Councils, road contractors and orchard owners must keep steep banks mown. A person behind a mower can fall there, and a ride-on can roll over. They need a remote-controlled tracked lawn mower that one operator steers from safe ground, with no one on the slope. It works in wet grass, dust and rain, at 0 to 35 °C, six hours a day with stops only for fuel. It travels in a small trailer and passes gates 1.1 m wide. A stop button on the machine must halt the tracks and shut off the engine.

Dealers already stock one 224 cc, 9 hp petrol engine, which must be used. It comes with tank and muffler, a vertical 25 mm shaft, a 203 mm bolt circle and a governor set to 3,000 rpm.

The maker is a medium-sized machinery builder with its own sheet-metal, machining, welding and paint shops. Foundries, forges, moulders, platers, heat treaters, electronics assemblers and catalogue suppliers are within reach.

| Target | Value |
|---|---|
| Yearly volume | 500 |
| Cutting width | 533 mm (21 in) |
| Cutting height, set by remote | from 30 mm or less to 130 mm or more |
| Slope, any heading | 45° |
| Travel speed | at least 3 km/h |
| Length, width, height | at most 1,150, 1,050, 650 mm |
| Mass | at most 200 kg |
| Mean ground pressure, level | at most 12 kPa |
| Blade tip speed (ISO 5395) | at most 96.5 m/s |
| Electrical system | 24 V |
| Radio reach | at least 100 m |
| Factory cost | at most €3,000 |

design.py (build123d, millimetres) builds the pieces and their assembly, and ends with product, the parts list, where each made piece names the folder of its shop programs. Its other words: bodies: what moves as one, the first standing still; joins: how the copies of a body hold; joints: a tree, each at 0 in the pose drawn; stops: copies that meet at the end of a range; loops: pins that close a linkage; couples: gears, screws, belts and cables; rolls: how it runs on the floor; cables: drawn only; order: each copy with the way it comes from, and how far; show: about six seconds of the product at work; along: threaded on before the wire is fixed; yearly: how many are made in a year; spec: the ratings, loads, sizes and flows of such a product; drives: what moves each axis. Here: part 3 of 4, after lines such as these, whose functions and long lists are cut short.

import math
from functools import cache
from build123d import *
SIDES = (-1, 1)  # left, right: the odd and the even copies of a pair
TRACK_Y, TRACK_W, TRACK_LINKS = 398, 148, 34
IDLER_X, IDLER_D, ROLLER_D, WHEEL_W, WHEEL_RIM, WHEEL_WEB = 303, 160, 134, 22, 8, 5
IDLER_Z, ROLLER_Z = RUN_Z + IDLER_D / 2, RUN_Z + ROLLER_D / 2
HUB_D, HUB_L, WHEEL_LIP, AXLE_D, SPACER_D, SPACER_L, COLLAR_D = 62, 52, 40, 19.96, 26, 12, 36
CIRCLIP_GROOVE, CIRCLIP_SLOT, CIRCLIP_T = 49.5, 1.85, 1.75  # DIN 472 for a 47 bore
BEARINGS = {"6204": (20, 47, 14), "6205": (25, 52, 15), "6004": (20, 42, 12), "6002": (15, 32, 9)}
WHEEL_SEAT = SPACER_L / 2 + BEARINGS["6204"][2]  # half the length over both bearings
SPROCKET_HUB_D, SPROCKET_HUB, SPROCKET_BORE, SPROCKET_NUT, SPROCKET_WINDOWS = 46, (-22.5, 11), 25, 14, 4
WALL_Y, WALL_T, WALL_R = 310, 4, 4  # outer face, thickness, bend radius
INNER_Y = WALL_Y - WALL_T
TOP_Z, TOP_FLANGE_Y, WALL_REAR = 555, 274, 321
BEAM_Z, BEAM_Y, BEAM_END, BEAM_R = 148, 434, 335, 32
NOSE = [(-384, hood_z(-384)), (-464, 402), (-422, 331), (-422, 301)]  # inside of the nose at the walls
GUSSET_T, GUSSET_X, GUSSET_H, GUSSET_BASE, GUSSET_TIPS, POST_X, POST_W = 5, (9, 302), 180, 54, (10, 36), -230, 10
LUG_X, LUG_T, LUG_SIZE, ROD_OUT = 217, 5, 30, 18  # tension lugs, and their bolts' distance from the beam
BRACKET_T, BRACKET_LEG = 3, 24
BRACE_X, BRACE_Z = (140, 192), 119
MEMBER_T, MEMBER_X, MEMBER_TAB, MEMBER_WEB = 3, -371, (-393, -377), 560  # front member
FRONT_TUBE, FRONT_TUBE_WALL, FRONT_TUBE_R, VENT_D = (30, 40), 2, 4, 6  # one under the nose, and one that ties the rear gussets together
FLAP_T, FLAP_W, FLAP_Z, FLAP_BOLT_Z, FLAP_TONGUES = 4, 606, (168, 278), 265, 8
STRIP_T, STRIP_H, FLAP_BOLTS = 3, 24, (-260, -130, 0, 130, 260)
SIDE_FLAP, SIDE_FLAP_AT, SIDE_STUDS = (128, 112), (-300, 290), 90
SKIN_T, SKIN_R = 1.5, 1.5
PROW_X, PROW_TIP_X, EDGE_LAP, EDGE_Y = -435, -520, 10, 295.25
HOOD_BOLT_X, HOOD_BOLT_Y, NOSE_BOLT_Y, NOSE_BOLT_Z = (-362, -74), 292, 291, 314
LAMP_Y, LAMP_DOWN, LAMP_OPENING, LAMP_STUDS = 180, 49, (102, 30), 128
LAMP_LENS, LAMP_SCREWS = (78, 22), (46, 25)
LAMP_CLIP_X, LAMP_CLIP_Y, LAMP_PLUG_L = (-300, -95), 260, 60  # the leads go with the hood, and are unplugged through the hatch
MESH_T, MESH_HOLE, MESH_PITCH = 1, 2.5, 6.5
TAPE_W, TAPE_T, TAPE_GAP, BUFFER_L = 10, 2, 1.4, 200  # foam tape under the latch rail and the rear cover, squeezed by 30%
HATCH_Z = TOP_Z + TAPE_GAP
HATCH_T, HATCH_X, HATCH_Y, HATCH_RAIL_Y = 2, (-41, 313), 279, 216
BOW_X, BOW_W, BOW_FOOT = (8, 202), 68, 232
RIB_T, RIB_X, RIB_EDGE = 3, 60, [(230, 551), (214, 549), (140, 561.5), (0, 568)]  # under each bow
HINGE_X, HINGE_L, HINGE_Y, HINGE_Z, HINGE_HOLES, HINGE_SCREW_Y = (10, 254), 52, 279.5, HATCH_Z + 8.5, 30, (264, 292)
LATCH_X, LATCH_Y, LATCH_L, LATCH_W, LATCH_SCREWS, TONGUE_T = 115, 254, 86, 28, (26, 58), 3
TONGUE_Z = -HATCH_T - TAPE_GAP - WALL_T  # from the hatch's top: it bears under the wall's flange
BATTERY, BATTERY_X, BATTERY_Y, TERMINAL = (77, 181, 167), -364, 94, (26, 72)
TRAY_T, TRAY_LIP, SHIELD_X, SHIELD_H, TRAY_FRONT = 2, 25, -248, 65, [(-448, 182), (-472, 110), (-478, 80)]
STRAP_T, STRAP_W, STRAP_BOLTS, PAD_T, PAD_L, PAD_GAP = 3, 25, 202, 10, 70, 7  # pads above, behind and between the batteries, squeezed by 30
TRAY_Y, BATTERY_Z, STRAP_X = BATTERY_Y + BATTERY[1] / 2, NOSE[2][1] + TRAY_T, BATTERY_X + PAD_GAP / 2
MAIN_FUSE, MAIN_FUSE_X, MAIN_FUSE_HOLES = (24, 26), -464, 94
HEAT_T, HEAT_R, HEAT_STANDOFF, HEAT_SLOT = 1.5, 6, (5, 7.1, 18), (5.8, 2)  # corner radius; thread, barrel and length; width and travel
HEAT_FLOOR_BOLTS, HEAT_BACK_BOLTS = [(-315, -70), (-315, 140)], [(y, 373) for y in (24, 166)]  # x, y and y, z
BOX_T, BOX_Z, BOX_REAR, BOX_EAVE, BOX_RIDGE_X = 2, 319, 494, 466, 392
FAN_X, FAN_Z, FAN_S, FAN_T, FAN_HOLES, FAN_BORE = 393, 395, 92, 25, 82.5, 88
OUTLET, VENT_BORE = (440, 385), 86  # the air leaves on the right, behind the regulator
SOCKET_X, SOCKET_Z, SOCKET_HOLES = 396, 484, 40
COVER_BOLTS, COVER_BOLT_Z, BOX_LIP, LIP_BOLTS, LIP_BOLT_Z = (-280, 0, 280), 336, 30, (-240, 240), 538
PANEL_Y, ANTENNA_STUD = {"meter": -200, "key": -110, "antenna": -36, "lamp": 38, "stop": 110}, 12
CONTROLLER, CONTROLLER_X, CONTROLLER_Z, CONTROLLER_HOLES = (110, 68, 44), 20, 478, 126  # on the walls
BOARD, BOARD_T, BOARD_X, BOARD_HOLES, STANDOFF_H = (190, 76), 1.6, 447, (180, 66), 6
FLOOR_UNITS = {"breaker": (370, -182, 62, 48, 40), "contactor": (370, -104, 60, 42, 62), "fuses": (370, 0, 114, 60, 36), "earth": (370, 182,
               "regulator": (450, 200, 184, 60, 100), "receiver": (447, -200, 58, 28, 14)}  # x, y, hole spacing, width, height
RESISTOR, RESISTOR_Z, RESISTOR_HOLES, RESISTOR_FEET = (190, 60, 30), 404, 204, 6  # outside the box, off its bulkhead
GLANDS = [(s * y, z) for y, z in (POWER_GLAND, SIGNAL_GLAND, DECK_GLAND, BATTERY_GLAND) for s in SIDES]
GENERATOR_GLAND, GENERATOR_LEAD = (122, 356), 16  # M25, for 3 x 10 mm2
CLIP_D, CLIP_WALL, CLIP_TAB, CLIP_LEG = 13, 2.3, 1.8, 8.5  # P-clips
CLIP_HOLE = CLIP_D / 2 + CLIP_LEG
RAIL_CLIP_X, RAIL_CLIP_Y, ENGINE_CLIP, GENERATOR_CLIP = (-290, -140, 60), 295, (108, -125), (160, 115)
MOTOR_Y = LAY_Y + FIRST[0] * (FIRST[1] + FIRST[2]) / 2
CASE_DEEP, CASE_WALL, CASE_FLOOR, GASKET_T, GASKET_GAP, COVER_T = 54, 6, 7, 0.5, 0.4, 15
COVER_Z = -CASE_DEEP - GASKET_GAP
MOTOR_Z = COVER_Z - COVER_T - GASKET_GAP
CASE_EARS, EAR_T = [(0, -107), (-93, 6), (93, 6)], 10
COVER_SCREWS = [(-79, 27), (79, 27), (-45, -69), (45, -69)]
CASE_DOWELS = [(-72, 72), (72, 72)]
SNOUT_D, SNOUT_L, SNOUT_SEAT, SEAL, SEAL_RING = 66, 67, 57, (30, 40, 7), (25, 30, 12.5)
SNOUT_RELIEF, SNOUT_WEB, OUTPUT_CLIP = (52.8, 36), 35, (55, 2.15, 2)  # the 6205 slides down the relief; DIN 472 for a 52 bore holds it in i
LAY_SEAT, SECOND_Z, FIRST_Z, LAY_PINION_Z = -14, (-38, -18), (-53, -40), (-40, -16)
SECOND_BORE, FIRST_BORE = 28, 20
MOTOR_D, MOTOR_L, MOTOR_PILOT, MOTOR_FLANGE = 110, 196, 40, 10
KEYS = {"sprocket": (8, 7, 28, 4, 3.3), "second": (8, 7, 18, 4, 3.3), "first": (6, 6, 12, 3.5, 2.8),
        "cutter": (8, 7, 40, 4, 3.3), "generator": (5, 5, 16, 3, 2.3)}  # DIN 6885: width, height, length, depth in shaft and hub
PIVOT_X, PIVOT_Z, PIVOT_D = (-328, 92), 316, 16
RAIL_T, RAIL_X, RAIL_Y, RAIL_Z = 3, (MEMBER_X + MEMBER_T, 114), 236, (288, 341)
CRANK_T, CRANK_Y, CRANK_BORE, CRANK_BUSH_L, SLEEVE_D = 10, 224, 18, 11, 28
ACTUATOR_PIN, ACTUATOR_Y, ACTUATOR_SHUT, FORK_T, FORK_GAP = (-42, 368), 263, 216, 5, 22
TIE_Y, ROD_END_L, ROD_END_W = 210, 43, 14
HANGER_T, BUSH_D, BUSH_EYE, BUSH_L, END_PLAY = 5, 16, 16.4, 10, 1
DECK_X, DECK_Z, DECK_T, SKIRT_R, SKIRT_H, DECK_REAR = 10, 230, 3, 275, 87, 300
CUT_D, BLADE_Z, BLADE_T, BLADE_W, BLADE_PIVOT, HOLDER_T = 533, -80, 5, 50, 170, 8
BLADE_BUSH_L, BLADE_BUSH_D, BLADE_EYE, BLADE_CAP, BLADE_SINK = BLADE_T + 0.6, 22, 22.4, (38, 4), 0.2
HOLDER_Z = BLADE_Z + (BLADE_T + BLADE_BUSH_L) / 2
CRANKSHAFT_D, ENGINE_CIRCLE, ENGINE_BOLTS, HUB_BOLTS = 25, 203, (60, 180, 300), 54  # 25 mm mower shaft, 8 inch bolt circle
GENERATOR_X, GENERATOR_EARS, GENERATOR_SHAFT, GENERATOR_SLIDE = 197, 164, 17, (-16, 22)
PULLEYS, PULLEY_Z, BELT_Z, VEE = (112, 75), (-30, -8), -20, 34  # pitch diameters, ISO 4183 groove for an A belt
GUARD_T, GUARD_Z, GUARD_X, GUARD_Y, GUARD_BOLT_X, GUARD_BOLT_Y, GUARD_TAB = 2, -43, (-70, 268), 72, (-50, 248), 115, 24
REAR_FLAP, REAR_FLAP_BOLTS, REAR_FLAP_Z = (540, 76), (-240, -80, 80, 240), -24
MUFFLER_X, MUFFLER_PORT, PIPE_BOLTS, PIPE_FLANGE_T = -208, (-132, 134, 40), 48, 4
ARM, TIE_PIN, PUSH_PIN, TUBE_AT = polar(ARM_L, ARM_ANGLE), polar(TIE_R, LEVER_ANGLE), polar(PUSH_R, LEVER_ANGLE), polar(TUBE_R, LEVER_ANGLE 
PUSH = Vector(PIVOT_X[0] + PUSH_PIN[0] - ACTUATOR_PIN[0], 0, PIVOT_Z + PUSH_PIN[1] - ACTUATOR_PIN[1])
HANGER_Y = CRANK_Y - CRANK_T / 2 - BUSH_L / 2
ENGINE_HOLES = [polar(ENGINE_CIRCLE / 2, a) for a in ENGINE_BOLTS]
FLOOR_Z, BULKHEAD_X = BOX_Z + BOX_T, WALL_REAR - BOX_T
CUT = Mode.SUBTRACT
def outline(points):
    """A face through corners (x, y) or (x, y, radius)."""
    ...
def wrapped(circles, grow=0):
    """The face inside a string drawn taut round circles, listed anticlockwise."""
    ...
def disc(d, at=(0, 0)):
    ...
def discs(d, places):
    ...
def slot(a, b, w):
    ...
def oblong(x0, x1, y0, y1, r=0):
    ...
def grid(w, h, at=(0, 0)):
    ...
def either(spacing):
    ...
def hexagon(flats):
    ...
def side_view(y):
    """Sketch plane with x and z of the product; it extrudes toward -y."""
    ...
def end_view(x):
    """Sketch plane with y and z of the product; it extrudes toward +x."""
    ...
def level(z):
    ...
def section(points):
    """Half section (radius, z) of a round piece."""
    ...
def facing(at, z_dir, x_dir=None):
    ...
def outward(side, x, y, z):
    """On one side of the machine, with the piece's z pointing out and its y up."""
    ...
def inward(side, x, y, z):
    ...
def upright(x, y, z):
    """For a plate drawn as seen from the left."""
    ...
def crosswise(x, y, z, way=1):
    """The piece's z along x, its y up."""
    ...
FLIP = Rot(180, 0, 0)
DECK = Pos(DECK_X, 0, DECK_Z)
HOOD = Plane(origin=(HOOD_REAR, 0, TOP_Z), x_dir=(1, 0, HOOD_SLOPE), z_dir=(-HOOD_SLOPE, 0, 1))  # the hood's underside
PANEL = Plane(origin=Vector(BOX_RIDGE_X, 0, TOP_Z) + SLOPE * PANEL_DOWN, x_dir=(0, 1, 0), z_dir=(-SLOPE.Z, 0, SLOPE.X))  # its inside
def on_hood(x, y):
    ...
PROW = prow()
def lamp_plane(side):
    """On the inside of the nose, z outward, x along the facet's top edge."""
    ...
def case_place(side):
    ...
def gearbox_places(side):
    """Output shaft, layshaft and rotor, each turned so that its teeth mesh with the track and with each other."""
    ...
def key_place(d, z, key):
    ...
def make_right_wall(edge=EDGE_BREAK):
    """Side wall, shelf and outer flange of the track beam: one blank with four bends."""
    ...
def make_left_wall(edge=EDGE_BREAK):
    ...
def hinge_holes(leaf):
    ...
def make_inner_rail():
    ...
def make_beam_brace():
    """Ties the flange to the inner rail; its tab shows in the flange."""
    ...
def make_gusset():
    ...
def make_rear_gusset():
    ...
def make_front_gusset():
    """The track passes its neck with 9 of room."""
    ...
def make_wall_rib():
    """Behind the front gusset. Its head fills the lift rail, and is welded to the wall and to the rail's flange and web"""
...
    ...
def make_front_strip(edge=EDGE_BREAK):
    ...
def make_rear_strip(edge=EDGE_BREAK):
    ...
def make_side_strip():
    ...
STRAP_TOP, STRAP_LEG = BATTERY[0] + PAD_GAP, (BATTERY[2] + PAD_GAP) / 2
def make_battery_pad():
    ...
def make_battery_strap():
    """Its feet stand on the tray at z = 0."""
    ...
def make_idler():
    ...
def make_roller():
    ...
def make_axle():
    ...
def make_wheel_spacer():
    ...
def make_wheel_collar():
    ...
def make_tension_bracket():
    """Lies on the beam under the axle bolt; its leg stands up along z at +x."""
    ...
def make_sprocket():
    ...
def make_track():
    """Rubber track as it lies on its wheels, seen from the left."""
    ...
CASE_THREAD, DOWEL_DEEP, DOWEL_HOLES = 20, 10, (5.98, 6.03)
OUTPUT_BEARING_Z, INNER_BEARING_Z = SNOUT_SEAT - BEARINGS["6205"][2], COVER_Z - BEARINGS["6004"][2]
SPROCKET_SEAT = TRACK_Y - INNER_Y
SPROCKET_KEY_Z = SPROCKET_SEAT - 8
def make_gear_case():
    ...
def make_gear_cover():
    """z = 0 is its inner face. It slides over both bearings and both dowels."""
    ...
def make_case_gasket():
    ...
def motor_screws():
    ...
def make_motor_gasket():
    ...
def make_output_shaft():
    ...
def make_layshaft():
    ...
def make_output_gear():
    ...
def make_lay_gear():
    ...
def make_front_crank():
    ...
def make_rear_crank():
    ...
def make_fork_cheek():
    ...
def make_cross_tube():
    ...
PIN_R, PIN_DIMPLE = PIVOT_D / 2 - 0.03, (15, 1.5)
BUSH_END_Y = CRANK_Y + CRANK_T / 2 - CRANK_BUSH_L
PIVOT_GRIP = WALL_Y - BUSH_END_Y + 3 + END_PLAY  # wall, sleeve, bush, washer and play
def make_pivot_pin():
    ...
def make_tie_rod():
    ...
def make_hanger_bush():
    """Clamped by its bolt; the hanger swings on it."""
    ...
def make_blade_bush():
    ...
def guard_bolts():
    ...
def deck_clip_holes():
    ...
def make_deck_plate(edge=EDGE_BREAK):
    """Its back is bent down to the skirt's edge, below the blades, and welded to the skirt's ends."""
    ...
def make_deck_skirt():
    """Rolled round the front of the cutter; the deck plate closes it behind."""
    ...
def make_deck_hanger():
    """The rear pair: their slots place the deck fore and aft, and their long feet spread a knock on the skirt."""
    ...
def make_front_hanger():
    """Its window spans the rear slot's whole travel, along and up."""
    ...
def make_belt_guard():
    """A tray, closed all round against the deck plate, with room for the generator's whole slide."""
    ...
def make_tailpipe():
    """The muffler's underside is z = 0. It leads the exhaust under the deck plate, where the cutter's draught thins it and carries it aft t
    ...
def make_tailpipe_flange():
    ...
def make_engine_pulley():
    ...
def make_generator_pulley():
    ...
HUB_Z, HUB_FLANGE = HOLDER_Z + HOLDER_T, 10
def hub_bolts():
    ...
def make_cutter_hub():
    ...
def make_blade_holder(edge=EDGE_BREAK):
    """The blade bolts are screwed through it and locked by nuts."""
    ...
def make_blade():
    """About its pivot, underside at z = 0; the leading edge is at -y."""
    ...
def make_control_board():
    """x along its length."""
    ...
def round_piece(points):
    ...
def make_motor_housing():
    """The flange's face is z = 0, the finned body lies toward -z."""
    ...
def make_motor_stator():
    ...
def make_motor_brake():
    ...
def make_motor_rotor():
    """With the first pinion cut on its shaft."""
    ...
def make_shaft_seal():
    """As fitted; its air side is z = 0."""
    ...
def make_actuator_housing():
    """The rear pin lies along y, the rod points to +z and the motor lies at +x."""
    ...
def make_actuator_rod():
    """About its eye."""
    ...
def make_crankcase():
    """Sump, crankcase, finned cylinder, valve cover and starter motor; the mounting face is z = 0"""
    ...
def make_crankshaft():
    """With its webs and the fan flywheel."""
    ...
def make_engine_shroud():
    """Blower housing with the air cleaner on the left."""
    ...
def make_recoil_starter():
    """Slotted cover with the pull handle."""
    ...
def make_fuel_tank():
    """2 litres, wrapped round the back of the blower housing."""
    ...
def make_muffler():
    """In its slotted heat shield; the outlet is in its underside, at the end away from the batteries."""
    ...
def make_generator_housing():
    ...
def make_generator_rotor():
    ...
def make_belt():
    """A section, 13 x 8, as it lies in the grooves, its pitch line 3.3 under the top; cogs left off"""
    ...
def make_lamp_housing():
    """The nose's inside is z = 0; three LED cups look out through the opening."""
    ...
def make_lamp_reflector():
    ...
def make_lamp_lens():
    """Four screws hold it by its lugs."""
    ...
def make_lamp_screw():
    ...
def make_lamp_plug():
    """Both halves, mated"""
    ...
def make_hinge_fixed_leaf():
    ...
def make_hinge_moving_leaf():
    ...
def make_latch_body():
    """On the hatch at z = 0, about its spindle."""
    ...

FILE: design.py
def make_latch_handle():
    with BuildPart() as handle:
        extrude(level(5.1) * oblong(-9, LATCH_L - 20, -8, 8, 3), 3)
        extrude(level(TONGUE_Z) * disc(9), 5.1 - TONGUE_Z)
        extrude(level(TONGUE_Z) * oblong(-4, 4, -4, 4).intersect(disc(9))[0], -2.8, dir=(0, 0, 1))
        extrude(level(TONGUE_Z - 2.8) * disc(6), -11)
    return handle.part


def make_socket():
    """Charging socket with its sprung cap; the wall's outside is z = 0."""
    with BuildPart() as socket:
        extrude(wrapped([(-SOCKET_HOLES / 2, 0, 6), (0, 0, 16), (SOCKET_HOLES / 2, 0, 6), (0, 0, 16)]), 3)
        revolve(section([(0, -24), (11, -24), (11, 3), (14, 3), (14, 8), (15, 8), (15, 12, 2), (0, 12)]), Axis.Z)
        extrude(end_view(-9) * slot((15, 6), (15, 9), 7), 18)
        extrude(level(9) * oblong(-5, 5, -19, -12, 2), 2)
        extrude(discs(4.5, [(s * SOCKET_HOLES / 2, 0) for s in SIDES]), 3, mode=CUT)
    return socket.part


def make_fan_frame():
    half = FAN_S / 2
    with BuildPart() as frame:
        extrude(oblong(-half, half, -half, half, 4).cut(disc(FAN_BORE), *discs(4.3, grid(FAN_HOLES, FAN_HOLES))), FAN_T)
        extrude([disc(37), oblong(-half, half, -2, 2), oblong(-2, 2, -half, half)], 3)
    return frame.part


def make_fan_rotor():
    with BuildPart() as rotor:
        extrude(level(3) * disc(37), FAN_T - 5)
        extrude([Rot(0, 0, k * 360 / 7) * (end_view(15) * outline([(-9, 6), (-7, 6), (9, 21), (7, 21)])) for k in range(7)], 27)
    return rotor.part


def make_battery():
    x, y, z = BATTERY
    with BuildPart() as battery:
        extrude(oblong(-x / 2, x / 2, -y / 2, y / 2, 3), z)
        chamfer(battery.edges().group_by(Axis.Z)[-1], 1.5)
        extrude([level(z) * oblong(TERMINAL[0] - 6, TERMINAL[0] + 6, s * TERMINAL[1] - 6, s * TERMINAL[1] + 6, 1) for s in SIDES], 8)
    return battery.part


def eared_box(length, width, height, holes, fins=0, hole=4.5):
    """An electrical unit on a foot plate with two holes along y."""
    with BuildPart() as unit:
        extrude(oblong(-width / 2, width / 2, -length / 2, length / 2, 4), height)
        extrude(oblong(-10, 10, -holes / 2 - 7, holes / 2 + 7, 3).cut(*discs(hole, [(0, s * holes / 2) for s in SIDES])), 3)
        if fins:
            extrude([level(height) * oblong(7 * k - 2, 7 * k + 2, -length, length) for k in range(-fins, fins + 1)], -8, mode=CUT)
    return unit.part


def make_motor_controller():
    return eared_box(*CONTROLLER, CONTROLLER_HOLES, 4, 7)


def floor_unit(name, fins=0):
    _, _, holes, width, height = FLOOR_UNITS[name]
    return eared_box(holes - 14, width, height, holes, fins)


def make_regulator():
    """Its own fan blows through the finned tunnel, toward the box's outlet."""
    _, _, holes, width, height = FLOOR_UNITS["regulator"]
    with BuildPart() as regulator:
        add(floor_unit("regulator"))
        extrude([side_view(holes / 2) * oblong(7 * k - 2.5, 7 * k + 2.5, height - width - 6, height - 8) for k in range(-3, 4)], holes, mode=CUT)
    return regulator.part


def make_brake_resistor():
    """Finned aluminium case on two feet; its length lies along y."""
    length, width, height = RESISTOR
    with BuildPart() as resistor:
        add(eared_box(length, width, RESISTOR_FEET + height, RESISTOR_HOLES, 3))
        extrude(oblong(-width, width, 8 - length / 2, length / 2 - 8), RESISTOR_FEET, mode=CUT)
    return resistor.part


def make_breaker():
    return floor_unit("breaker")


def make_contactor():
    return floor_unit("contactor")


def make_fuse_box():
    return floor_unit("fuses")


def make_earth_bar():
    return floor_unit("earth")


def make_main_fuse():
    return eared_box(MAIN_FUSE_HOLES - 14, *MAIN_FUSE, MAIN_FUSE_HOLES)


def p_clip(d):
    """The cables run along y, and the screw lies at +x."""
    r, hole = d / 2 + CLIP_WALL, d / 2 + CLIP_LEG
    with BuildPart() as clip:
        extrude(side_view(6) * disc(2 * r, (0, r)), 12)
        extrude(outline([(0, -6), (hole + 6, -6, 5), (hole + 6, 6, 5), (0, 6)]).cut(disc(5.3, (hole, 0))), CLIP_TAB)
        extrude(side_view(6) * disc(d, (0, r)), 12, mode=CUT)
    return clip.part


def make_receiver():
    return floor_unit("receiver")


def make_antenna():
    """The panel's outside is z = 0"""
    return round_piece([(0, -12), (ANTENNA_STUD / 2, -12), (ANTENNA_STUD / 2, 0), (23, 0), (22, 15, 8), (0, 15)])


def make_meter():
    """The panel's outside is z = 0."""
    w, h = METER_CUTOUT
    with BuildPart() as meter:
        extrude(oblong(-METER_HOLES / 2 - 6, METER_HOLES / 2 + 6, -h / 2 - 3, h / 2 + 3, 3).cut(*discs(4.5, [(s * METER_HOLES / 2, 0) for s in SIDES])), 3)
        extrude(oblong(0.5 - w / 2, w / 2 - 0.5, 0.5 - h / 2, h / 2 - 0.5, 1), -20)
        extrude(level(3) * oblong(-18, 18, -8, 8, 1), -0.6, mode=CUT)
    return meter.part


def panel_device(head):
    """A 22 mm control with this half section above the panel, and its contacts below."""
    return round_piece([(0, -44), (9.5, -44), (9.5, -13), (11, -13), (11, 0), (14.5, 0), *head])


def make_stop_button():
    return panel_device([(14.5, 9), (9, 9), (9, 15), (15, 15), (15, 28, 7), (0, 28)])


def make_fault_lamp():
    return panel_device([(14.5, 4), (12, 4), (12, 12, 6), (0, 12)])


def make_key_switch():
    with BuildPart() as switch:
        add(panel_device([(14.5, 7), (10, 9), (0, 9)]))
        extrude(end_view(-1) * oblong(-9, 9, 8, 25, 4), 2)
    return switch.part


def thin_nut(d, flats, height):
    with BuildPart() as nut:
        extrude(hexagon(flats).cut(disc(d)), height)
    return nut.part


def gland(thread, flats, bore):
    """The panel's face is z = 0."""
    r, nut = thread / 2, flats / 2
    with BuildPart() as part:
        extrude([hexagon(flats)], 6)
        extrude(level(9) * hexagon(flats), 8)
        revolve(section([(0, -9), (r, -9), (r, 0), (r + 0.6, 6), (r + 0.6, 9), (nut - 0.5, 17), (nut - 1.5, 24, 4), (0, 24)]), Axis.Z)
        extrude(level(-9) * disc(bore), 40, mode=CUT)
    return part.part


def make_rod_end():
    """The ball's middle is the origin, its bore along z, the shank toward +x."""
    with BuildPart() as end:
        Cylinder(13, 10.5)
        extrude(end_view(10) * disc(10.4), 6)
        extrude(end_view(15) * disc(15), ROD_END_L - 21)
        extrude(end_view(ROD_END_L) * hexagon(17), -6.5)
        extrude(end_view(ROD_END_L) * disc(10), -22, mode=CUT)
        Sphere(9.55, mode=CUT)
    return end.part


def make_rod_end_ball():
    with BuildPart() as ball:
        Sphere(9.52)
        Box(30, 30, ROD_END_W, mode=Mode.INTERSECT)
        Cylinder(5.01, 30, mode=CUT)
    return ball.part


# ---------------------------------------------------------------- Standard parts

FLATS = {4: 7, 10: 16}
FLANGED = {5: (8, 5, 11.8), 6: (10, 6.6, 14.2), 8: (13, 8.1, 18), 10: (15, 9.2, 22.3), 14: (21, 12.8, 29.9)}  # DIN 6921, 6923 and 6926: flats, height, flange


def shank(d, length):
    return [(0, -length), (0.4 * d, -length), (d / 2, 0.1 * d - length), (d / 2, 0)]


def hex_prism(flats, height):
    """With its corners turned off."""
    corner = flats / math.sqrt(3)
    cone = Solid.revolve(section([(0, 0), (corner + 0.1, 0), (corner + 0.1, height - 0.07 * flats), (0.48 * flats, height), (0, height)]), 360, Axis.Z)
    return Solid.extrude(hexagon(flats), (0, 0, height)) & cone


def flange_bolt(d, length):
    flats, height, flange = FLANGED[d]
    with BuildPart() as bolt:
        revolve(section([*shank(d, length), (flange / 2, 0), (flange / 2, 0.15 * d), (flats / 2 - 0.2, 0.32 * d), (0, 0.32 * d)]), Axis.Z)
        add(hex_prism(flats, height))
    return bolt.part


def flange_nut(d, insert=0):
    flats, _, flange = FLANGED[d]
    with BuildPart() as nut:
        revolve(section([(0, 0), (flange / 2, 0), (flange / 2, 0.15 * d), (flats / 2 - 0.2, 0.32 * d), (0, 0.32 * d)]), Axis.Z)
        add(hex_prism(flats, d))
        if insert:
            extrude(level(d) * disc(0.9 * flats), insert)
        extrude(disc(d), d + insert, mode=CUT)
    return nut.part


def hex_bolt(d, length):
    with BuildPart() as bolt:
        revolve(section([*shank(d, length), (0, 0)]), Axis.Z)
        add(hex_prism(FLATS[d], 0.64 * d))
    return bolt.part


def socket_screw(d, length, head, key, top):
    with BuildPart() as screw:
        revolve(section([*head, (0, top)]), Axis.Z)
        extrude(level(top) * hexagon(key), -0.4 * d, mode=CUT)
    return screw.part


def cap_screw(d, length):
    r = {6: 5, 8: 6.5, 10: 8}[d]
    return socket_screw(d, length, [*shank(d, length), (r, 0), (r, 0.9 * d), (r - 0.1 * d, d)], {6: 5, 8: 6, 10: 8}[d], d)


def button_screw(d, length):
    r, top = 0.875 * d, 0.55 * d
    return socket_screw(d, length, [*shank(d, length), (r, 0), (r, 0.15 * top), (0.82 * r, 0.66 * top), (0.45 * r, top)], {6: 4, 8: 5}[d], top)


def countersunk_screw(d, length):
    return socket_screw(d, length, [*shank(d, length)[:3], (d / 2, -0.62 * d), (1.12 * d, 0)], 0.6 * d, 0)


def set_screw(d, length):
    return socket_screw(d, length, shank(d, length), d / 2, 0)


def pan_screw(d, length):
    r, height = {3: (2.8, 2.4), 4: (4, 3.1)}[d]
    with BuildPart() as screw:
        revolve(section([*shank(d, length), (r, 0), (r, 0.45 * height), (0.6 * r, height), (0, height)]), Axis.Z)
        extrude([level(height) * oblong(-a, a, -b, b) for a, b in ((0.5 * d, 0.4), (0.4, 0.5 * d))], -1.5, mode=CUT)
    return screw.part


def hex_nut(d, height, insert=0):
    with BuildPart() as nut:
        add(hex_prism(FLATS[d], height))
        if insert:
            revolve(section([(0, height), (0.47 * FLATS[d], height), (0.4 * FLATS[d], height + insert), (0, height + insert)]), Axis.Z)
        extrude(disc(d), height + insert, mode=CUT)
    return nut.part


def washer(bore, d, t):
    return ring(bore, d, t, 0)


def clinch_nut(d):
    hole, body, height = {4: (5.4, 7.9, 2), 6: (8.7, 11, 4)}[d]
    return round_piece([(d / 2, -0.9), (hole / 2, -0.9), (hole / 2, 0), (body / 2, 0), (body / 2, height), (d / 2, height)])


def bearing_ring(name, outer):
    bore, d, w = BEARINGS[name]
    race = bore + 0.32 * (d - bore)
    return washer(race + 0.1, d, w) if outer else washer(bore, race, w)


def parallel_key(name):
    w, h, length, _, _ = KEYS[name]
    with BuildPart() as key:
        extrude(slot(((w - length) / 2, 0), ((length - w) / 2, 0), w), h)
    return key.part


def clevis_pin(length):
    """ISO 2341 B, 10 mm; the cross hole runs along x."""
    with BuildPart() as pin:
        revolve(section([*shank(10, length), (9, 0), (9, 3), (8, 4), (0, 4)]), Axis.Z)
        extrude(end_view(-6) * disc(3.2, (0, 4.5 - length)), 12, mode=CUT)
    return pin.part


def grooved_pin(length, grip):
    """10 mm, with a groove for a DIN 6799 clip."""
    return round_piece([*shank(10, length)[:3], (5, -grip - 1.1), (4, -grip - 1.1), (4, -grip), (5, -grip), (5, 0), (9, 0), (9, 3), (8, 4), (0, 4)])


def make_r_clip():
    """DIN 11024, 2.5 wire, on a 10 mm pin along z."""
    with BuildPart() as clip:
        with BuildLine() as wire:
            Line((26.8, 0), (-18, 0))
            TangentArc((-18, 0), (-18, -10), tangent=(-1, 0))
            Spline((-18, -10), (-12, -7.4), (-6.5, -4.4), (0, -6.22), (6.5, -4.4), (11, -3.2), (16, -5.2), (21, -3.4), (26, -7), tangents=((1, 0), (1, -0.9)))
        sweep(Plane((26.8, 0, 0), z_dir=(-1, 0, 0)) * disc(2.5), wire.wire())
    return clip.part


def e_clip(groove, d, t):
    with BuildPart() as clip:
        extrude(disc(d).cut(disc(groove), oblong(0, d, -0.43 * groove, 0.43 * groove)), t)
    return clip.part


def circlip(groove, t):
    r = groove / 2
    with BuildPart() as clip:
        extrude(disc(2 * r).cut(disc(2 * r - 7, (0, -0.9)), oblong(-3.6, 3.6, -r - 1, 0)), t)
    return clip.part


def make_crank_bush():
    """16 x 18, flange 24, with its bore as it is once pressed in; the flange's underside is z = 0."""
    return round_piece([(8, -CRANK_BUSH_L), (8.6, -CRANK_BUSH_L), (9.02, 0.8 - CRANK_BUSH_L), (9.02, 0), (12, 0), (12, 1), (8, 1)])


def weld_stud(length):
    return round_piece([(0, 0), (3.25, 0), (3.25, 1), (2.5, 1), (2.5, length), (0, length)])


def make_dowel():
    return round_piece([(0, 0), (2.4, 0), (3, 0.6), (3, 19.4), (2.4, 20), (0, 20)])


# ---------------------------------------------------------------- Assembly

def copies(piece, places):
    return [place * piece for place in places]


def under(places, *shifts):
    """Each shift, made from each place."""
    return [place * shift for place in places for shift in shifts]


def up(*heights):
    return [Pos(0, 0, z) for z in heights]


def into(points, z):
    """Screws that come from -z, or nuts that lie on that side."""
    return [Pos(*p, z) * FLIP for p in points]


def onto(points, z):
    return [Pos(*p, z) for p in points]


WHEELS = {"front idler": (-IDLER_X, IDLER_Z), "roller": (0, ROLLER_Z), "rear idler": (IDLER_X, IDLER_Z)}
BEAM_FACE = BEAM_Y - TRACK_Y
TUBE_XZ, PUSH_XZ = [(PIVOT_X[0] + x, PIVOT_Z + z) for x, z in (TUBE_AT, PUSH_PIN)]
FORK_Y = [ACTUATOR_Y + e * (FORK_GAP + FORK_T) / 2 for e in SIDES]
PIN_L, PIN_GRIP = {"rear": 40, "front": 70}, FORK_Y[1] + FORK_T / 2 - CRANK_Y + CRANK_T / 2 + 2.5  # crank, fork, washer and play
NOSE_BOLTS = [(NOSE[3][0], -NOSE_BOLT_Y), (PROW[3][0], 0), (NOSE[3][0], NOSE_BOLT_Y)]
LATCH = Pos(LATCH_X, LATCH_Y, HATCH_Z + HATCH_T)
IN_CLIP, STUD_FOOT = CLIP_WALL + CLIP_D / 2, 1

if __name__ == "__main__":
    wheels = [outward(s, x, TRACK_Y, z) for s in SIDES for x, z in WHEELS.values()]
    brackets = [facing((e * IDLER_X, s * (TRACK_Y + w * BEAM_FACE), IDLER_Z), (0, s * w, 0), (-e, 0, 0)) for s in SIDES for e in SIDES for w in SIDES]
    draw_line = lambda x, way: facing((x, 0, ROD_OUT), (way, 0, 0), (0, 1, 0))
    roller_ends = [facing((0, s * (TRACK_Y + w * BEAM_FACE), ROLLER_Z), (0, s * w, 0)) for s in SIDES for w in SIDES]
    cases = [case_place(s) for s in SIDES]
    outputs, lays, rotors = zip(*[gearbox_places(s) for s in SIDES])
    motors = under(cases, Pos(0, MOTOR_Y, MOTOR_Z))
    pivots = [(s, x) for x in PIVOT_X for s in SIDES]
    arm_ends = [(s, x + ARM[0], PIVOT_Z + ARM[1]) for s, x in pivots]
    tie_ends = [facing((x + TIE_PIN[0], s * TIE_Y, PIVOT_Z + TIE_PIN[1]), (0, -s, 0), (1 if x < 0 else -1, 0, 0)) for s, x in pivots]
    actuators = [facing((ACTUATOR_PIN[0], s * ACTUATOR_Y, ACTUATOR_PIN[1]), PUSH, (PUSH.Z, 0, -PUSH.X)) for s in SIDES]
    rear_pins = [facing((ACTUATOR_PIN[0], s * (FORK_Y[0] - FORK_T / 2), ACTUATOR_PIN[1]), (0, -s, 0), (0, 0, -1)) for s in SIDES]
    front_pins = [facing((PUSH_XZ[0], s * (CRANK_Y - CRANK_T / 2), PUSH_XZ[1]), (0, -s, 0), (1, 0, 0)) for s in SIDES]
    generator = DECK * Pos(GENERATOR_X, 0)
    generator_ears = [(0, s * GENERATOR_EARS / 2) for s in SIDES]
    blades = [DECK * Rot(0, 0, turn) * Pos(BLADE_PIVOT, 0) for turn in (180, 0)]
    flaps = [crosswise(MEMBER_X, 0, FLAP_BOLT_Z, -1), crosswise(DECK_X + DECK_REAR, 0, DECK_Z + REAR_FLAP_Z)]
    flap_bolts = [flap_ * Pos(y, 0) for flap_, ys in zip(flaps, (FLAP_BOLTS, REAR_FLAP_BOLTS)) for y in ys]
    lamps = [lamp_plane(s).location for s in SIDES]
    hinges = [Pos(x, -HINGE_Y, HINGE_Z) for x in HINGE_X]
    panel = {name: PANEL.location * Pos(y, 0) for name, y in PANEL_Y.items()}
    fan, socket = outward(-1, FAN_X, WALL_Y, FAN_Z), outward(-1, SOCKET_X, WALL_Y, SOCKET_Z)
    outlet, fan_holes = outward(1, OUTLET[0], WALL_Y, OUTLET[1]), grid(FAN_HOLES, FAN_HOLES)
    pipe = DECK * Pos(*MUFFLER_PORT)
    pipe_flange = pipe * FLIP
    shield_posts = into(HEAT_FLOOR_BOLTS, BATTERY_Z) + [crosswise(SHIELD_X, y, z) for y, z in HEAT_BACK_BOLTS]
    floor = {name: Pos(x, y, FLOOR_Z) for name, (x, y, *_) in FLOOR_UNITS.items()}
    unit_ears = [crosswise(BULKHEAD_X, y, z, -1) for y, z in bulkhead_holes()] + onto(floor_holes(), FLOOR_Z) + onto(main_fuse_holes(), BATTERY_Z)
    controllers = [inward(s, CONTROLLER_X, INNER_Y, CONTROLLER_Z) for s in SIDES]
    side_flaps = [inward(s, SIDE_FLAP_AT[0], INNER_Y, SIDE_FLAP_AT[1]) for s in SIDES]
    straps = [Pos(STRAP_X, s * BATTERY_Y, BATTERY_Z) for s in SIDES]
    hood_bolts = [HOOD.location * Pos(*on_hood(x, s * HOOD_BOLT_Y)) for s in SIDES for x in HOOD_BOLT_X]
    clips = [Pos(x, s * RAIL_CLIP_Y, RAIL_Z[1]) * Rot(0, 0, -90 * s) for s in SIDES for x in RAIL_CLIP_X] + [DECK * Pos(*ENGINE_CLIP) * Rot(0, 0, 180)]
    clip_holes = under(clips[:-1], Pos(CLIP_HOLE, 0)) + under([DECK], *onto(deck_clip_holes(), 0))
    hood_clips = [HOOD.location * Pos(*on_hood(x, s * LAMP_CLIP_Y), -STUD_FOOT) * Rot(0, 0, -90 * s) * FLIP for s in SIDES for x in LAMP_CLIP_X]
    *glands, generator_gland = [crosswise(BULKHEAD_X, y, z, -1) for y, z in [*GLANDS, GENERATOR_GLAND]]

    assembly = Compound(children=[
        Pos() * make_left_wall(),  # Left wall-1
        Pos() * make_right_wall(),  # Right wall-1
        *copies(make_inner_rail(), [upright(0, s * (TRACK_Y - BEAM_FACE + WALL_T / 2), 0) for s in SIDES]),  # Inner rail
        *copies(make_beam_brace(), [Pos(sum(BRACE_X) / 2, s * TRACK_Y, BRACE_Z) * Rot(0, 0, 90 - 90 * s) for s in SIDES]),  # Beam brace
        *copies(make_gusset(), [crosswise(GUSSET_X[0], s * WALL_Y, BEAM_Z, s) for s in SIDES]),  # Gusset
        *copies(make_rear_gusset(), [crosswise(GUSSET_X[1], s * WALL_Y, BEAM_Z, s) for s in SIDES]),  # Rear gusset
        *copies(make_front_gusset(), [crosswise(POST_X, s * WALL_Y, BEAM_Z, s) for s in SIDES]),  # Front gusset
        *copies(make_wall_rib(), [crosswise(POST_X, s * INNER_Y, RAIL_Z[1] - RAIL_T, -s) for s in SIDES]),  # Wall rib
        *copies(make_tension_lug(), [crosswise(e * LUG_X, s * (TRACK_Y + w * BEAM_FACE), IDLER_Z, s * w) for s in SIDES for e in SIDES for w in SIDES]),  # Tension lug
        Pos() * make_left_lift_rail(),  # Left lift rail-1
        Pos() * make_right_lift_rail(),  # Right lift rail-1
        *copies(make_pivot_sleeve(), [inward(s, x, INNER_Y, PIVOT_Z) for s, x in pivots]),  # Pivot sleeve
        *copies(make_actuator_lug(), [upright(ACTUATOR_PIN[0], s * y, ACTUATOR_PIN[1]) for s in SIDES for y in FORK_Y]),  # Actuator lug
        Pos() * make_front_member(),  # Front member-1
        upright(MEMBER_X - FRONT_TUBE[0] / 2, 0, NOSE[2][1] - MEMBER_T - FRONT_TUBE[1] / 2) * make_front_tube(),  # Front tube-1
        upright(GUSSET_X[1] + (FRONT_TUBE[0] - GUSSET_T) / 2, 0, BOX_Z - FRONT_TUBE[1] / 2) * make_front_tube(),  # Rear tube-1
        Pos() * make_battery_tray(),  # Battery tray-1
        Pos() * make_box_tray(),  # Box tray-1
        upright(0, WALL_T / 2 - WALL_Y, 0) * make_left_box_side(),  # Left box side-1
        upright(0, WALL_Y - WALL_T / 2, 0) * make_right_box_side(),  # Right box side-1
        *copies(make_side_mesh(), [upright(0, s * (INNER_Y - MESH_T / 2), 0) for s in SIDES]),  # Side mesh
        *copies(weld_stud(12), under(controllers, *onto(either(CONTROLLER_HOLES), 0))),  # Controller stud
        *copies(weld_stud(16), under(side_flaps, *onto(either(SIDE_STUDS), 0))),  # Flap stud
        *copies(clinch_nut(6), [crosswise(x + MEMBER_T, y, NOSE_BOLT_Z) for x, y in NOSE_BOLTS]),  # Clinch nut M6
        *copies(clinch_nut(6), [crosswise(BOX_REAR - BOX_T, y, COVER_BOLT_Z, -1) for y in COVER_BOLTS] + into(strap_feet(), NOSE[2][1])),  # Clinch nut M6
        *copies(clinch_nut(6), under(hood_bolts, *into([(0, 0)], -WALL_T))),  # Clinch nut M6
        *copies(clinch_nut(6), [crosswise(WALL_REAR, y, LIP_BOLT_Z) for y in LIP_BOLTS]),  # Clinch nut M6
        *copies(clinch_nut(4), under(unit_ears, *into([(0, 0)], -BOX_T))),  # Clinch nut M4
        *copies(washer(3, 4.2, BOX_T + STANDOFF_H), onto(board_holes(), BOX_Z)),  # Standoff
        *copies(washer(*HEAT_STANDOFF), shield_posts),  # Shield standoff
        Pos() * make_heat_shield(),  # Heat shield-1
        *copies(flange_bolt(5, 12), under(shield_posts, *up(HEAT_STANDOFF[2] + HEAT_T))),  # Shield bolt, serrated

        *copies(make_idler(), [place for k, place in enumerate(wheels) if k % 3 != 1]),  # Idler
        *copies(make_roller(), wheels[1::3]),  # Roller
        *copies(bearing_ring("6204", True), under(wheels, *up(-WHEEL_SEAT, SPACER_L / 2))),  # Wheel bearing outer
        *copies(bearing_ring("6204", False), under(wheels, *up(-WHEEL_SEAT, SPACER_L / 2))),  # Wheel bearing inner
        *copies(circlip(CIRCLIP_GROOVE, CIRCLIP_T), under(wheels, *up(WHEEL_SEAT))),  # Wheel circlip
        *copies(make_wheel_spacer(), under(wheels, *up(-SPACER_L / 2))),  # Wheel spacer
        *copies(make_wheel_collar(), under(wheels, *into([(0, 0)], -WHEEL_SEAT), *up(WHEEL_SEAT))),  # Wheel collar
        *copies(make_axle(), wheels),  # Axle
        *copies(make_tension_bracket(), brackets),  # Tension bracket
        *copies(hex_bolt(10, 120), under(brackets, draw_line(BRACKET_LEG, -1))),  # Draw bolt
        *copies(hex_nut(10, 8.4), under(brackets, draw_line(BRACKET_LEG + BRACKET_T, 1), *[draw_line(IDLER_X - LUG_X + e * LUG_T / 2, e) for e in SIDES])),  # Draw nut
        *copies(flange_bolt(10, 25), under(brackets, *up(BRACKET_T))),  # Idler bolt
        *copies(washer(10.5, 30, 2.5), roller_ends),  # Roller washer
        *copies(flange_bolt(10, 25), under(roller_ends, *up(2.5))),  # Roller bolt
        *copies(make_track(), [upright(0, s * TRACK_Y, 0) for s in SIDES]),  # Track

        *copies(make_gear_case(), cases),  # Gear case
        *copies(make_case_gasket(), under(cases, *up(COVER_Z + GASKET_GAP / 2))),  # Case gasket
        *copies(make_gear_cover(), under(cases, *up(COVER_Z))),  # Gear cover
        *copies(make_dowel(), under(cases, *onto(CASE_DOWELS, -CASE_DEEP - DOWEL_DEEP))),  # Dowel
        *copies(button_screw(6, 30), under(cases, *into(COVER_SCREWS, COVER_Z - COVER_T))),  # Cover screw, thread lock
        *copies(cap_screw(8, 25), under(cases, *into(CASE_EARS, -EAR_T))),  # Case screw
        *copies(flange_nut(8), under(cases, *onto(CASE_EARS, WALL_T))),  # Case nut
        *copies(make_shaft_seal(), under(cases, *into([(0, 0)], SNOUT_L))),  # Shaft seal
        *copies(bearing_ring("6205", True), under(cases, *up(OUTPUT_BEARING_Z))),  # Output bearing outer
        *copies(bearing_ring("6205", False), under(cases, *up(OUTPUT_BEARING_Z))),  # Output bearing inner
        *copies(circlip(OUTPUT_CLIP[0], OUTPUT_CLIP[2]), under(cases, *up(OUTPUT_BEARING_Z - OUTPUT_CLIP[2]))),  # Output circlip
        *copies(bearing_ring("6004", True), under(cases, *up(INNER_BEARING_Z))),  # Cover bearing outer
        *copies(bearing_ring("6004", False), under(cases, *up(INNER_BEARING_Z))),  # Cover bearing inner
        *copies(bearing_ring("6002", True), under(lays, *up(LAY_SEAT, COVER_Z - BEARINGS["6002"][2]))),  # Lay bearing outer
        *copies(bearing_ring("6002", False), under(lays, *up(LAY_SEAT, COVER_Z - BEARINGS["6002"][2]))),  # Lay bearing inner
        *copies(make_output_shaft(), outputs),  # Output shaft
        *copies(ring(*SEAL_RING, 0.3), under(outputs, *up(SNOUT_SEAT))),  # Seal ring

        *copies(parallel_key("second"), under(outputs, key_place(SECOND_BORE, sum(SECOND_Z) / 2, "second"))),  # Output gear key
        *copies(make_output_gear(), under(outputs, *up(SECOND_Z[0]))),  # Output gear
        *copies(make_layshaft(), lays),  # Layshaft
        *copies(parallel_key("first"), under(lays, key_place(FIRST_BORE, sum(FIRST_Z) / 2 - 0.5, "first"))),  # Lay gear key
        *copies(make_lay_gear(), under(lays, *up(FIRST_Z[0]))),  # Lay gear
        *copies(parallel_key("sprocket"), under(outputs, key_place(SPROCKET_BORE, SPROCKET_KEY_Z, "sprocket"))),  # Sprocket key
        *copies(make_sprocket(), under(outputs, *up(SPROCKET_SEAT))),  # Sprocket
        *copies(flange_nut(SPROCKET_NUT, 2), under(outputs, *up(SPROCKET_SEAT + SPROCKET_HUB[1]))),  # Sprocket nut
        *copies(make_motor_gasket(), under(motors, *up(GASKET_GAP / 2))),  # Motor gasket
        *copies(make_motor_housing(), motors),  # Motor housing
        *copies(make_motor_stator(), motors),  # Motor stator
        *copies(make_motor_brake(), motors),  # Motor brake
        *copies(make_motor_rotor(), rotors),  # Motor rotor
        *copies(cap_screw(6, 40), under(motors, *into(motor_screws(), -MOTOR_FLANGE))),  # Motor screw, thread lock

        *copies(make_front_crank(), [upright(PIVOT_X[0], s * CRANK_Y, PIVOT_Z) for s in SIDES]),  # Front crank
        *copies(make_rear_crank(), [upright(PIVOT_X[1], s * CRANK_Y, PIVOT_Z) for s in SIDES]),  # Rear crank
        *copies(make_fork_cheek(), [upright(PIVOT_X[0], s * y, PIVOT_Z) for s in SIDES for y in FORK_Y]),  # Fork cheek
        upright(TUBE_XZ[0], 0, TUBE_XZ[1]) * make_cross_tube(),  # Cross tube-1
        *copies(make_crank_bush(), [outward(s, x, CRANK_Y + CRANK_T / 2, PIVOT_Z) for s, x in pivots]),  # Crank bush
        *copies(make_pivot_pin(), [outward(s, x, WALL_Y, PIVOT_Z) for s, x in pivots]),  # Pivot pin
        *copies(set_screw(6, 8), [facing((x, s * (INNER_Y - SET_SCREW_Z), PIVOT_Z - PIN_R - 8), (0, 0, -1)) for s, x in pivots]),  # Pivot set screw, thread lock
        *copies(washer(17, 30, 3), [inward(s, x, BUSH_END_Y, PIVOT_Z) for s, x in pivots]),  # Pivot washer
        *copies(e_clip(12, 23, 1.3), [inward(s, x, WALL_Y - PIVOT_GRIP, PIVOT_Z) * Rot(0, 0, -90) for s, x in pivots]),  # Pivot clip
        *copies(make_tie_rod(), [crosswise(sum(PIVOT_X) / 2 + TIE_PIN[0], s * TIE_Y, PIVOT_Z + TIE_PIN[1]) for s in SIDES]),  # Tie rod
        *copies(make_rod_end(), tie_ends),  # Rod end
        *copies(make_rod_end_ball(), tie_ends),  # Rod end ball
        *copies(hex_nut(10, 5), under(tie_ends, crosswise(ROD_END_L, 0, 0))),  # Tie nut
        *copies(washer(10.5, 20, 2), under(tie_ends, *into([(0, 0)], -ROD_END_W / 2)) + under(tie_ends, *up(ROD_END_W / 2))),  # Tie washer
        *copies(cap_screw(10, 30), under(tie_ends, *up(ROD_END_W / 2 + 2))),  # Tie screw, thread lock
        *copies(make_actuator_housing(), actuators),  # Actuator housing
        *copies(make_actuator_rod(), under(actuators, *up(PUSH.length))),  # Actuator rod
        *copies(clevis_pin(PIN_L["rear"]), rear_pins),  # Rear clevis pin
        *copies(grooved_pin(PIN_L["front"], PIN_GRIP), front_pins),  # Front clevis pin
        *copies(washer(10.5, 20, 2), [outward(s, x, FORK_Y[1] + FORK_T / 2, z) for x, z in (ACTUATOR_PIN, PUSH_XZ) for s in SIDES]),  # Clevis washer
        *copies(make_r_clip(), under(rear_pins, *up(4.5 - PIN_L["rear"]))),  # R-clip
        *copies(e_clip(8, 16, 1), under(front_pins, *up(-PIN_GRIP - 1))),  # Clevis clip
        *copies(make_hanger_bush(), [inward(s, x, CRANK_Y - CRANK_T / 2, z) for s, x, z in arm_ends]),  # Hanger bush
        *copies(flange_bolt(10, 20), [inward(s, x, CRANK_Y - CRANK_T / 2 - BUSH_L, z) for s, x, z in arm_ends]),  # Hanger bolt

        DECK * make_deck_plate(),  # Deck plate-1
        DECK * make_deck_skirt(),  # Deck skirt-1
        *copies(make_front_hanger(), [upright(x, s * HANGER_Y, z) for s, x, z in arm_ends[:2]]),  # Front hanger
        *copies(make_deck_hanger(), [upright(x, s * HANGER_Y, z) for s, x, z in arm_ends[2:]]),  # Deck hanger
        DECK * make_crankcase(),  # Crankcase-1
        DECK * make_crankshaft(),  # Crankshaft-1
        DECK * make_engine_shroud(),  # Engine shroud-1
        DECK * make_recoil_starter(),  # Recoil starter-1
        DECK * make_fuel_tank(),  # Fuel tank-1
        DECK * make_muffler(),  # Muffler-1
        pipe * make_tailpipe(),  # Tailpipe-1
        pipe_flange * Pos(0, 0, PIPE_FLANGE_T / 2) * make_tailpipe_flange(),  # Tailpipe flange-1
        *copies(flange_bolt(6, 12), under([pipe_flange], *onto(either(PIPE_BOLTS), PIPE_FLANGE_T))),  # Tailpipe bolt, serrated
        *copies(flange_bolt(8, 16), under([DECK], *into(ENGINE_HOLES, -DECK_T))),  # Engine bolt
        generator * make_generator_housing(),  # Generator housing-1
        generator * make_generator_rotor(),  # Generator rotor-1
        *copies(flange_bolt(8, 25), under([generator], *into(generator_ears, -DECK_T))),  # Generator bolt
        *copies(flange_nut(8), under([generator], *onto(generator_ears, 10))),  # Generator nut
        generator * key_place(GENERATOR_SHAFT, sum(PULLEY_Z) / 2 + 1, "generator") * parallel_key("generator"),  # Generator key-1
        generator * make_generator_pulley(),  # Generator pulley-1
        generator * Pos(0, 0, PULLEY_Z[0]) * FLIP * washer(8.4, 23, 4),  # Pulley washer-1
        generator * Pos(0, 0, PULLEY_Z[0] - 4) * FLIP * button_screw(8, 20),  # Pulley bolt-1
        DECK * key_place(CRANKSHAFT_D, PULLEY_Z[0] - 2, "cutter") * parallel_key("cutter"),  # Cutter key-1
        DECK * make_engine_pulley(),  # Engine pulley-1
        DECK * Pos(0, 0, BELT_Z) * make_belt(),  # Belt-1
        DECK * make_belt_guard(),  # Belt guard-1
        *copies(flange_bolt(6, 16), under([DECK], *into(guard_bolts(), -DECK_T - GUARD_T))),  # Guard bolt
        *copies(flange_nut(6), under([DECK], *onto(guard_bolts(), 0))),  # Guard nut
        DECK * make_cutter_hub(),  # Cutter hub-1
        DECK * Pos(0, 0, HOLDER_Z + HOLDER_T / 2) * make_blade_holder(),  # Blade holder-1
        *copies(flange_bolt(8, 16), under([DECK], *into(hub_bolts(), HOLDER_Z))),  # Holder bolt
        DECK * Pos(0, 0, HOLDER_Z) * FLIP * flange_bolt(10, 30),  # Cutter bolt-1
        *copies(make_blade(), under(blades, *up(BLADE_Z))),  # Blade
        *copies(make_blade_bush(), under(blades, *up(HOLDER_Z))),  # Blade bush
        *copies(countersunk_screw(10, 30), under(blades, *into([(0, 0)], HOLDER_Z - BLADE_BUSH_L - BLADE_CAP[1] + BLADE_SINK))),  # Blade bolt
        *copies(hex_nut(10, 8.4, 3), under(blades, *up(HUB_Z))),  # Blade nut
        flaps[0] * Pos(0, 0, FLAP_T / 2) * make_front_flap(),  # Front flap-1
        flaps[1] * Pos(0, 0, FLAP_T / 2) * make_rear_flap(),  # Rear flap-1
        flaps[0] * Pos(0, 0, FLAP_T + STRIP_T / 2) * make_front_strip(),  # Front strip-1
        flaps[1] * Pos(0, 0, FLAP_T + STRIP_T / 2) * make_rear_strip(),  # Rear strip-1
        *copies(flange_bolt(6, 20), under(flap_bolts, *up(FLAP_T + STRIP_T))),  # Flap bolt
        *copies(flange_nut(6, 3), under(flap_bolts, *into([(0, 0)], -DECK_T))),  # Flap nut
        *copies(make_side_flap(), under(side_flaps, *up(FLAP_T / 2))),  # Side flap
        *copies(make_side_strip(), under(side_flaps, *up(FLAP_T + STRIP_T / 2))),  # Side strip
        *copies(flange_nut(5, 2), under(side_flaps, *onto(either(SIDE_STUDS), FLAP_T + STRIP_T))),  # Side flap nut

        Pos() * make_hood_spine(),  # Hood spine-1
        Pos() * make_left_hood(),  # Left hood-1
        Pos() * make_right_hood(),  # Right hood-1
        *copies(make_nose_edge(), [Pos(0, s * EDGE_Y) for s in SIDES]),  # Nose edge
        *copies(make_hood_cheek(), [cheek_plane(s).location for s in SIDES]),  # Hood cheek
        *copies(make_hood_inset(), [HOOD.location * Pos(0, 0, -SKIN_T / 2) * Rot(90 - 90 * s, 0, 0) for s in SIDES]),  # Hood inset
        *copies(weld_stud(12), under(lamps, *into(either(LAMP_STUDS), 0)) + under(hood_clips, Pos(CLIP_HOLE, 0, -STUD_FOOT))),  # Lamp stud
        *copies(make_lamp_housing(), lamps),  # Lamp housing
        *copies(make_lamp_reflector(), lamps),  # Lamp reflector
        *copies(make_lamp_lens(), lamps),  # Lamp lens
        *copies(make_lamp_screw(), under(lamps, *onto(grid(*LAMP_SCREWS), -2))),  # Lamp screw
        *copies(flange_nut(5), under(lamps, *into(either(LAMP_STUDS), -3)) + under(hood_clips, Pos(CLIP_HOLE, 0, CLIP_TAB))),  # Lamp nut
        *copies(make_lamp_plug(), [HOOD.location * crosswise(*on_hood(LAMP_CLIP_X[1], s * LAMP_CLIP_Y), -STUD_FOOT - IN_CLIP) for s in SIDES]),  # Lamp plug
        *copies(flange_bolt(6, 12), under(hood_bolts, *up(SKIN_T))),  # Hood bolt
        *copies(flange_bolt(6, 12), [crosswise(x - SKIN_T, y, NOSE_BOLT_Z, -1) for x, y in NOSE_BOLTS]),  # Hood bolt
        Pos() * make_hinge_rail(),  # Hinge rail-1
        Pos() * make_latch_rail(),  # Latch rail-1
        *copies(make_hatch_bow(), [Pos(x, 0) for x in BOW_X]),  # Hatch bow
        *copies(make_hatch_rib(), [crosswise(x + RIB_X, 0, 0) for x in BOW_X]),  # Hatch rib
        Pos(LATCH_X, HATCH_Y - TAPE_W / 2, HATCH_Z - TAPE_T / 2) * make_hatch_buffer(),  # Hatch buffer-1
        *copies(make_hinge_fixed_leaf(), hinges),  # Hinge fixed leaf
        *copies(make_hinge_moving_leaf(), hinges),  # Hinge moving leaf
        *copies(countersunk_screw(5, 20), onto(hinge_holes(1), HINGE_Z - 2)),  # Wall hinge screw
        *copies(countersunk_screw(5, 16), onto(hinge_holes(0), HINGE_Z - 2)),  # Hatch hinge screw
        *copies(flange_nut(5), into(hinge_holes(0), HATCH_Z) + into(hinge_holes(1), TOP_Z - WALL_T)),  # Hinge nut
        LATCH * make_latch_body(),  # Latch body-1
        LATCH * make_latch_handle(),  # Latch handle-1
        LATCH * Pos(0, 0, TONGUE_Z) * make_latch_tongue(),  # Latch tongue-1
        LATCH * Pos(0, 0, TONGUE_Z - TONGUE_T) * FLIP * flange_nut(6),  # Latch nut-1
        *copies(pan_screw(4, 6), into(latch_holes(), HATCH_Z)),  # Latch screw, thread lock

        *copies(make_battery(), under(straps, facing((STRAP_LEG - PAD_GAP, 0, BATTERY[0] / 2), (-1, 0, 0), (0, 0, 1)))),  # Battery
        *copies(make_battery_strap(), straps),  # Battery strap
        *copies(make_battery_pad(), under(straps, Pos(0, 0, STRAP_TOP - PAD_T / 2) * Rot(0, 0, 90), crosswise(STRAP_LEG - PAD_T / 2, 0, STRAP_TOP / 2))),  # Battery pad
        upright(BATTERY_X, (PAD_T - PAD_GAP) / 2, BATTERY_Z + BATTERY[0] / 2) * Rot(0, 0, 90) * make_battery_pad(),  # Battery pad-5
        *copies(flange_bolt(6, 12), onto(strap_feet(), BATTERY_Z + STRAP_T)),  # Strap bolt
        Pos(MAIN_FUSE_X, 0, BATTERY_Z) * make_main_fuse(),  # Main fuse-1
        *copies(p_clip(CLIP_D), clips + hood_clips),  # Cable clip
        DECK * Pos(*GENERATOR_CLIP) * p_clip(GENERATOR_LEAD),  # Generator clip-1
        *copies(flange_bolt(5, 12), under(clip_holes, *up(CLIP_TAB))),  # Clip bolt
        *copies(flange_nut(5), under(clip_holes, *into([(0, 0)], -RAIL_T))),  # Clip nut
        *copies(make_motor_controller(), under(controllers, Rot(0, 0, 90))),  # Motor controller
        *copies(flange_nut(5), under(controllers, *onto(either(CONTROLLER_HOLES), 3))),  # Controller nut
        crosswise(BULKHEAD_X, 0, RESISTOR_Z, -1) * Rot(0, 0, 90) * make_brake_resistor(),  # Brake resistor-1
        floor["receiver"] * make_receiver(),  # Receiver-1
        floor["breaker"] * make_breaker(),  # Breaker-1
        floor["contactor"] * make_contactor(),  # Contactor-1
        floor["fuses"] * make_fuse_box(),  # Fuse box-1
        floor["earth"] * make_earth_bar(),  # Earth bar-1
        floor["regulator"] * make_regulator(),  # Regulator-1
        *copies(pan_screw(4, 8), under(unit_ears, *up(3))),  # Unit screw, locking patch
        Pos(BOARD_X, 0, FLOOR_Z + STANDOFF_H) * Rot(0, 0, 90) * make_control_board(),  # Control board-1
        *copies(pan_screw(3, 6), onto(board_holes(), FLOOR_Z + STANDOFF_H + BOARD_T)),  # Board screw, locking patch
        *copies(gland(20, 25, 13), glands),  # Gland
        *copies(thin_nut(20, 26, 5), under(glands, *into([(0, 0)], -BOX_T))),  # Gland nut
        generator_gland * gland(25, 30, GENERATOR_LEAD + 0.5),  # Generator gland-1
        generator_gland * Pos(0, 0, -BOX_T) * FLIP * thin_nut(25, 32, 6),  # Generator gland nut-1
        fan * Pos(0, 0, -WALL_T - FAN_T) * make_fan_frame(),  # Fan frame-1
        fan * Pos(0, 0, -WALL_T - FAN_T) * make_fan_rotor(),  # Fan rotor-1
        *copies(make_fan_grille(), under([fan, outlet], *up(SKIN_T / 2))),  # Fan grille
        *copies(make_air_filter(), under([fan, outlet], *up(-WALL_T / 2))),  # Air filter
        *copies(pan_screw(4, 40), under([fan], *onto(fan_holes, SKIN_T))),  # Fan screw
        *copies(pan_screw(4, 12), under([outlet], *onto(fan_holes, SKIN_T))),  # Grille screw
        *copies(hex_nut(4, 3.2, 1.8), under([fan], *into(fan_holes, -WALL_T - FAN_T)) + under([outlet], *into(fan_holes, -WALL_T))),  # Fan nut
        socket * make_socket(),  # Charging socket-1
        *copies(pan_screw(4, 16), under([socket], *onto(either(SOCKET_HOLES), 3))),  # Socket screw
        *copies(hex_nut(4, 3.2, 1.8), under([socket], *into(either(SOCKET_HOLES), -WALL_T))),  # Socket nut
        Pos() * make_rear_cover(),  # Rear cover-1
        Pos() * make_cover_seal(),  # Cover seal-1
        panel["antenna"] * Pos(0, 0, SKIN_T) * make_antenna(),  # Antenna-1
        panel["antenna"] * FLIP * thin_nut(ANTENNA_STUD, 15, 3),  # Antenna nut-1
        panel["meter"] * Pos(0, 0, SKIN_T) * make_meter(),  # Battery meter-1
        *copies(pan_screw(4, 12), under([panel["meter"]], *onto(either(METER_HOLES), SKIN_T + 3))),  # Meter screw
        *copies(hex_nut(4, 3.2, 1.8), under([panel["meter"]], *into(either(METER_HOLES), 0))),  # Meter nut
        panel["key"] * Pos(0, 0, SKIN_T) * make_key_switch(),  # Key switch-1
        panel["lamp"] * Pos(0, 0, SKIN_T) * make_fault_lamp(),  # Fault lamp-1
        panel["stop"] * Pos(0, 0, SKIN_T) * make_stop_button(),  # Stop button-1
        *copies(thin_nut(22, 27, 4), [panel[name] * FLIP for name in ("key", "lamp", "stop")]),  # Panel nut
        *copies(flange_bolt(6, 12), [crosswise(BOX_REAR + SKIN_T, y, COVER_BOLT_Z) for y in COVER_BOLTS]),  # Rear cover bolt
        *copies(flange_bolt(6, 12), [crosswise(BULKHEAD_X - SKIN_T, y, LIP_BOLT_Z, -1) for y in LIP_BOLTS]),  # Rear cover bolt
    ])


# ---------------------------------------------------------------- Product

YELLOW, BLACK, ZINC = "#f7c400 paint", "#1b1b1d paint", "zinc steel"
S235, DC01, C45, TURNING = "mild steel S235", "steel DC01", "steel C45", "free-cutting steel 11SMnPb30"
GEAR_STEEL, ALLOY_STEEL, ALUMINIUM = "case-hardening steel 16MnCr5", "alloy steel 42CrMo4", "aluminium 6061-T6"


def made(material, finish, *names):
    return {name: {"folder": name.lower().replace(" ", "_"), "material": material, "finish": finish} for name in names}


def standard(size, *names, **more):
    return {name: {"bought": size, **more} for name in names}


def unit(title, **parts):
    """One bought unit: for each of its parts the material, finish and grams."""
    return {name.replace("_", " "): {"bought": title, "material": material, "finish": finish, "grams": grams, **({"threads": threads} if threads else {})}
            for name, (material, finish, grams, *threads) in parts.items()}


def thread(male, d, start, end, at=(0, 0), pitch=None):
    coarse = {3: 0.5, 4: 0.7, 5: 0.8, 6: 1, 8: 1.25, 10: 1.5, 14: 2}
    return {"male": male, "d": d, "pitch": pitch or coarse[d], "from": [*at, start], "to": [*at, end]}


def bolts(d, length, *names, patch=False):
    """Those that go into a tapped hole have a locking patch or, where it is hot, a serrated flange; the others have a locking nut."""
    grams = round(7.85e-3 * (math.pi / 4 * (0.9 * d) ** 2 * length + 1.9 * d ** 3), 1)
    return standard(f"hex flange bolt M{d} x {length}, class 8.8, zinc plated, DIN 6921" + ", with locking patch" * patch, *names, material="steel, class 8.8", finish=ZINC,
                    grams=grams, threads=[thread(True, d, -1, -length)])


def nuts(d, *names, insert=False):
    """Locked by serrations or, on rubber and on a turning shaft, by a nylon insert."""
    title = "nylon-insert flange nut M{}, class 8, zinc plated, DIN 6926" if insert else "serrated flange nut M{}, class 8, zinc plated, DIN 6923"
    return standard(title.format(d), *names, material="steel, class 8", finish=ZINC, grams={5: 2.1, 6: 3.8, 8: 7.9, 14: 33}[d], threads=[thread(False, d, 0, d)])


def sealed(size, place, grams):
    title = "ball bearing {}-2RS, {} x {} x {}".format(size, *BEARINGS[size])
    return unit(title, **{f"{place}_bearing_{ring_}": ("bearing steel 100Cr6", "steel", round(share * grams)) for ring_, share in (("outer", 0.65), ("inner", 0.35))})


def keys(key, name):
    w, h, length = KEYS[key][:3]
    return standard(f"parallel key DIN6885 A {w} x {h} x {length}, steel C45", name, material=C45, finish="steel", grams=round(7.4e-3 * w * h * length, 1))


def named(name, *numbers):
    return [f"{name}-{n}" for n in numbers]


def every(name, count):
    return named(name, *range(1, count + 1))


def nth(k, each, name):
    """The copies that belong to the k-th side, wheel or tensioner, counted from 0."""
    return named(name, *range(k * each + 1, (k + 1) * each + 1))


PIECES = {
    **made(S235, YELLOW, "Left wall", "Right wall", "Inner rail", "Beam brace", "Gusset", "Rear gusset", "Front gusset", "Tension lug", "Left lift rail", "Right lift rail",
           "Pivot sleeve", "Actuator lug", "Front member", "Front tube", "Left box side", "Right box side", "Hatch rib", "Wall rib"),
    **made(DC01, YELLOW, "Box tray", "Battery tray", "Side mesh", "Hood spine", "Left hood", "Right hood", "Nose edge", "Hood cheek", "Hood inset", "Hinge rail", "Latch rail", "Hatch bow", "Rear cover"),
    **made(S235, BLACK, "Front crank", "Rear crank", "Fork cheek", "Cross tube", "Deck plate", "Deck skirt", "Deck hanger", "Blade holder", "Front strip", "Rear strip", "Side strip",
           "Battery strap", "Tailpipe", "Tailpipe flange"),
    **made(DC01, BLACK, "Belt guard", "Fan grille"),
    **made(S235, ZINC, "Tension bracket", "Latch tongue", "Tie rod"),
    **made(TURNING, ZINC, "Axle", "Wheel spacer", "Wheel collar"),
    **made(C45, ZINC, "Pivot pin", "Cutter hub"),
    **made(C45, "blackened steel", "Hanger bush", "Blade bush"),
    **made("cast iron", ZINC, "Idler", "Roller"),
    **made("ductile iron", BLACK, "Sprocket"),
    **made("aluminium A356", BLACK, "Gear case"),
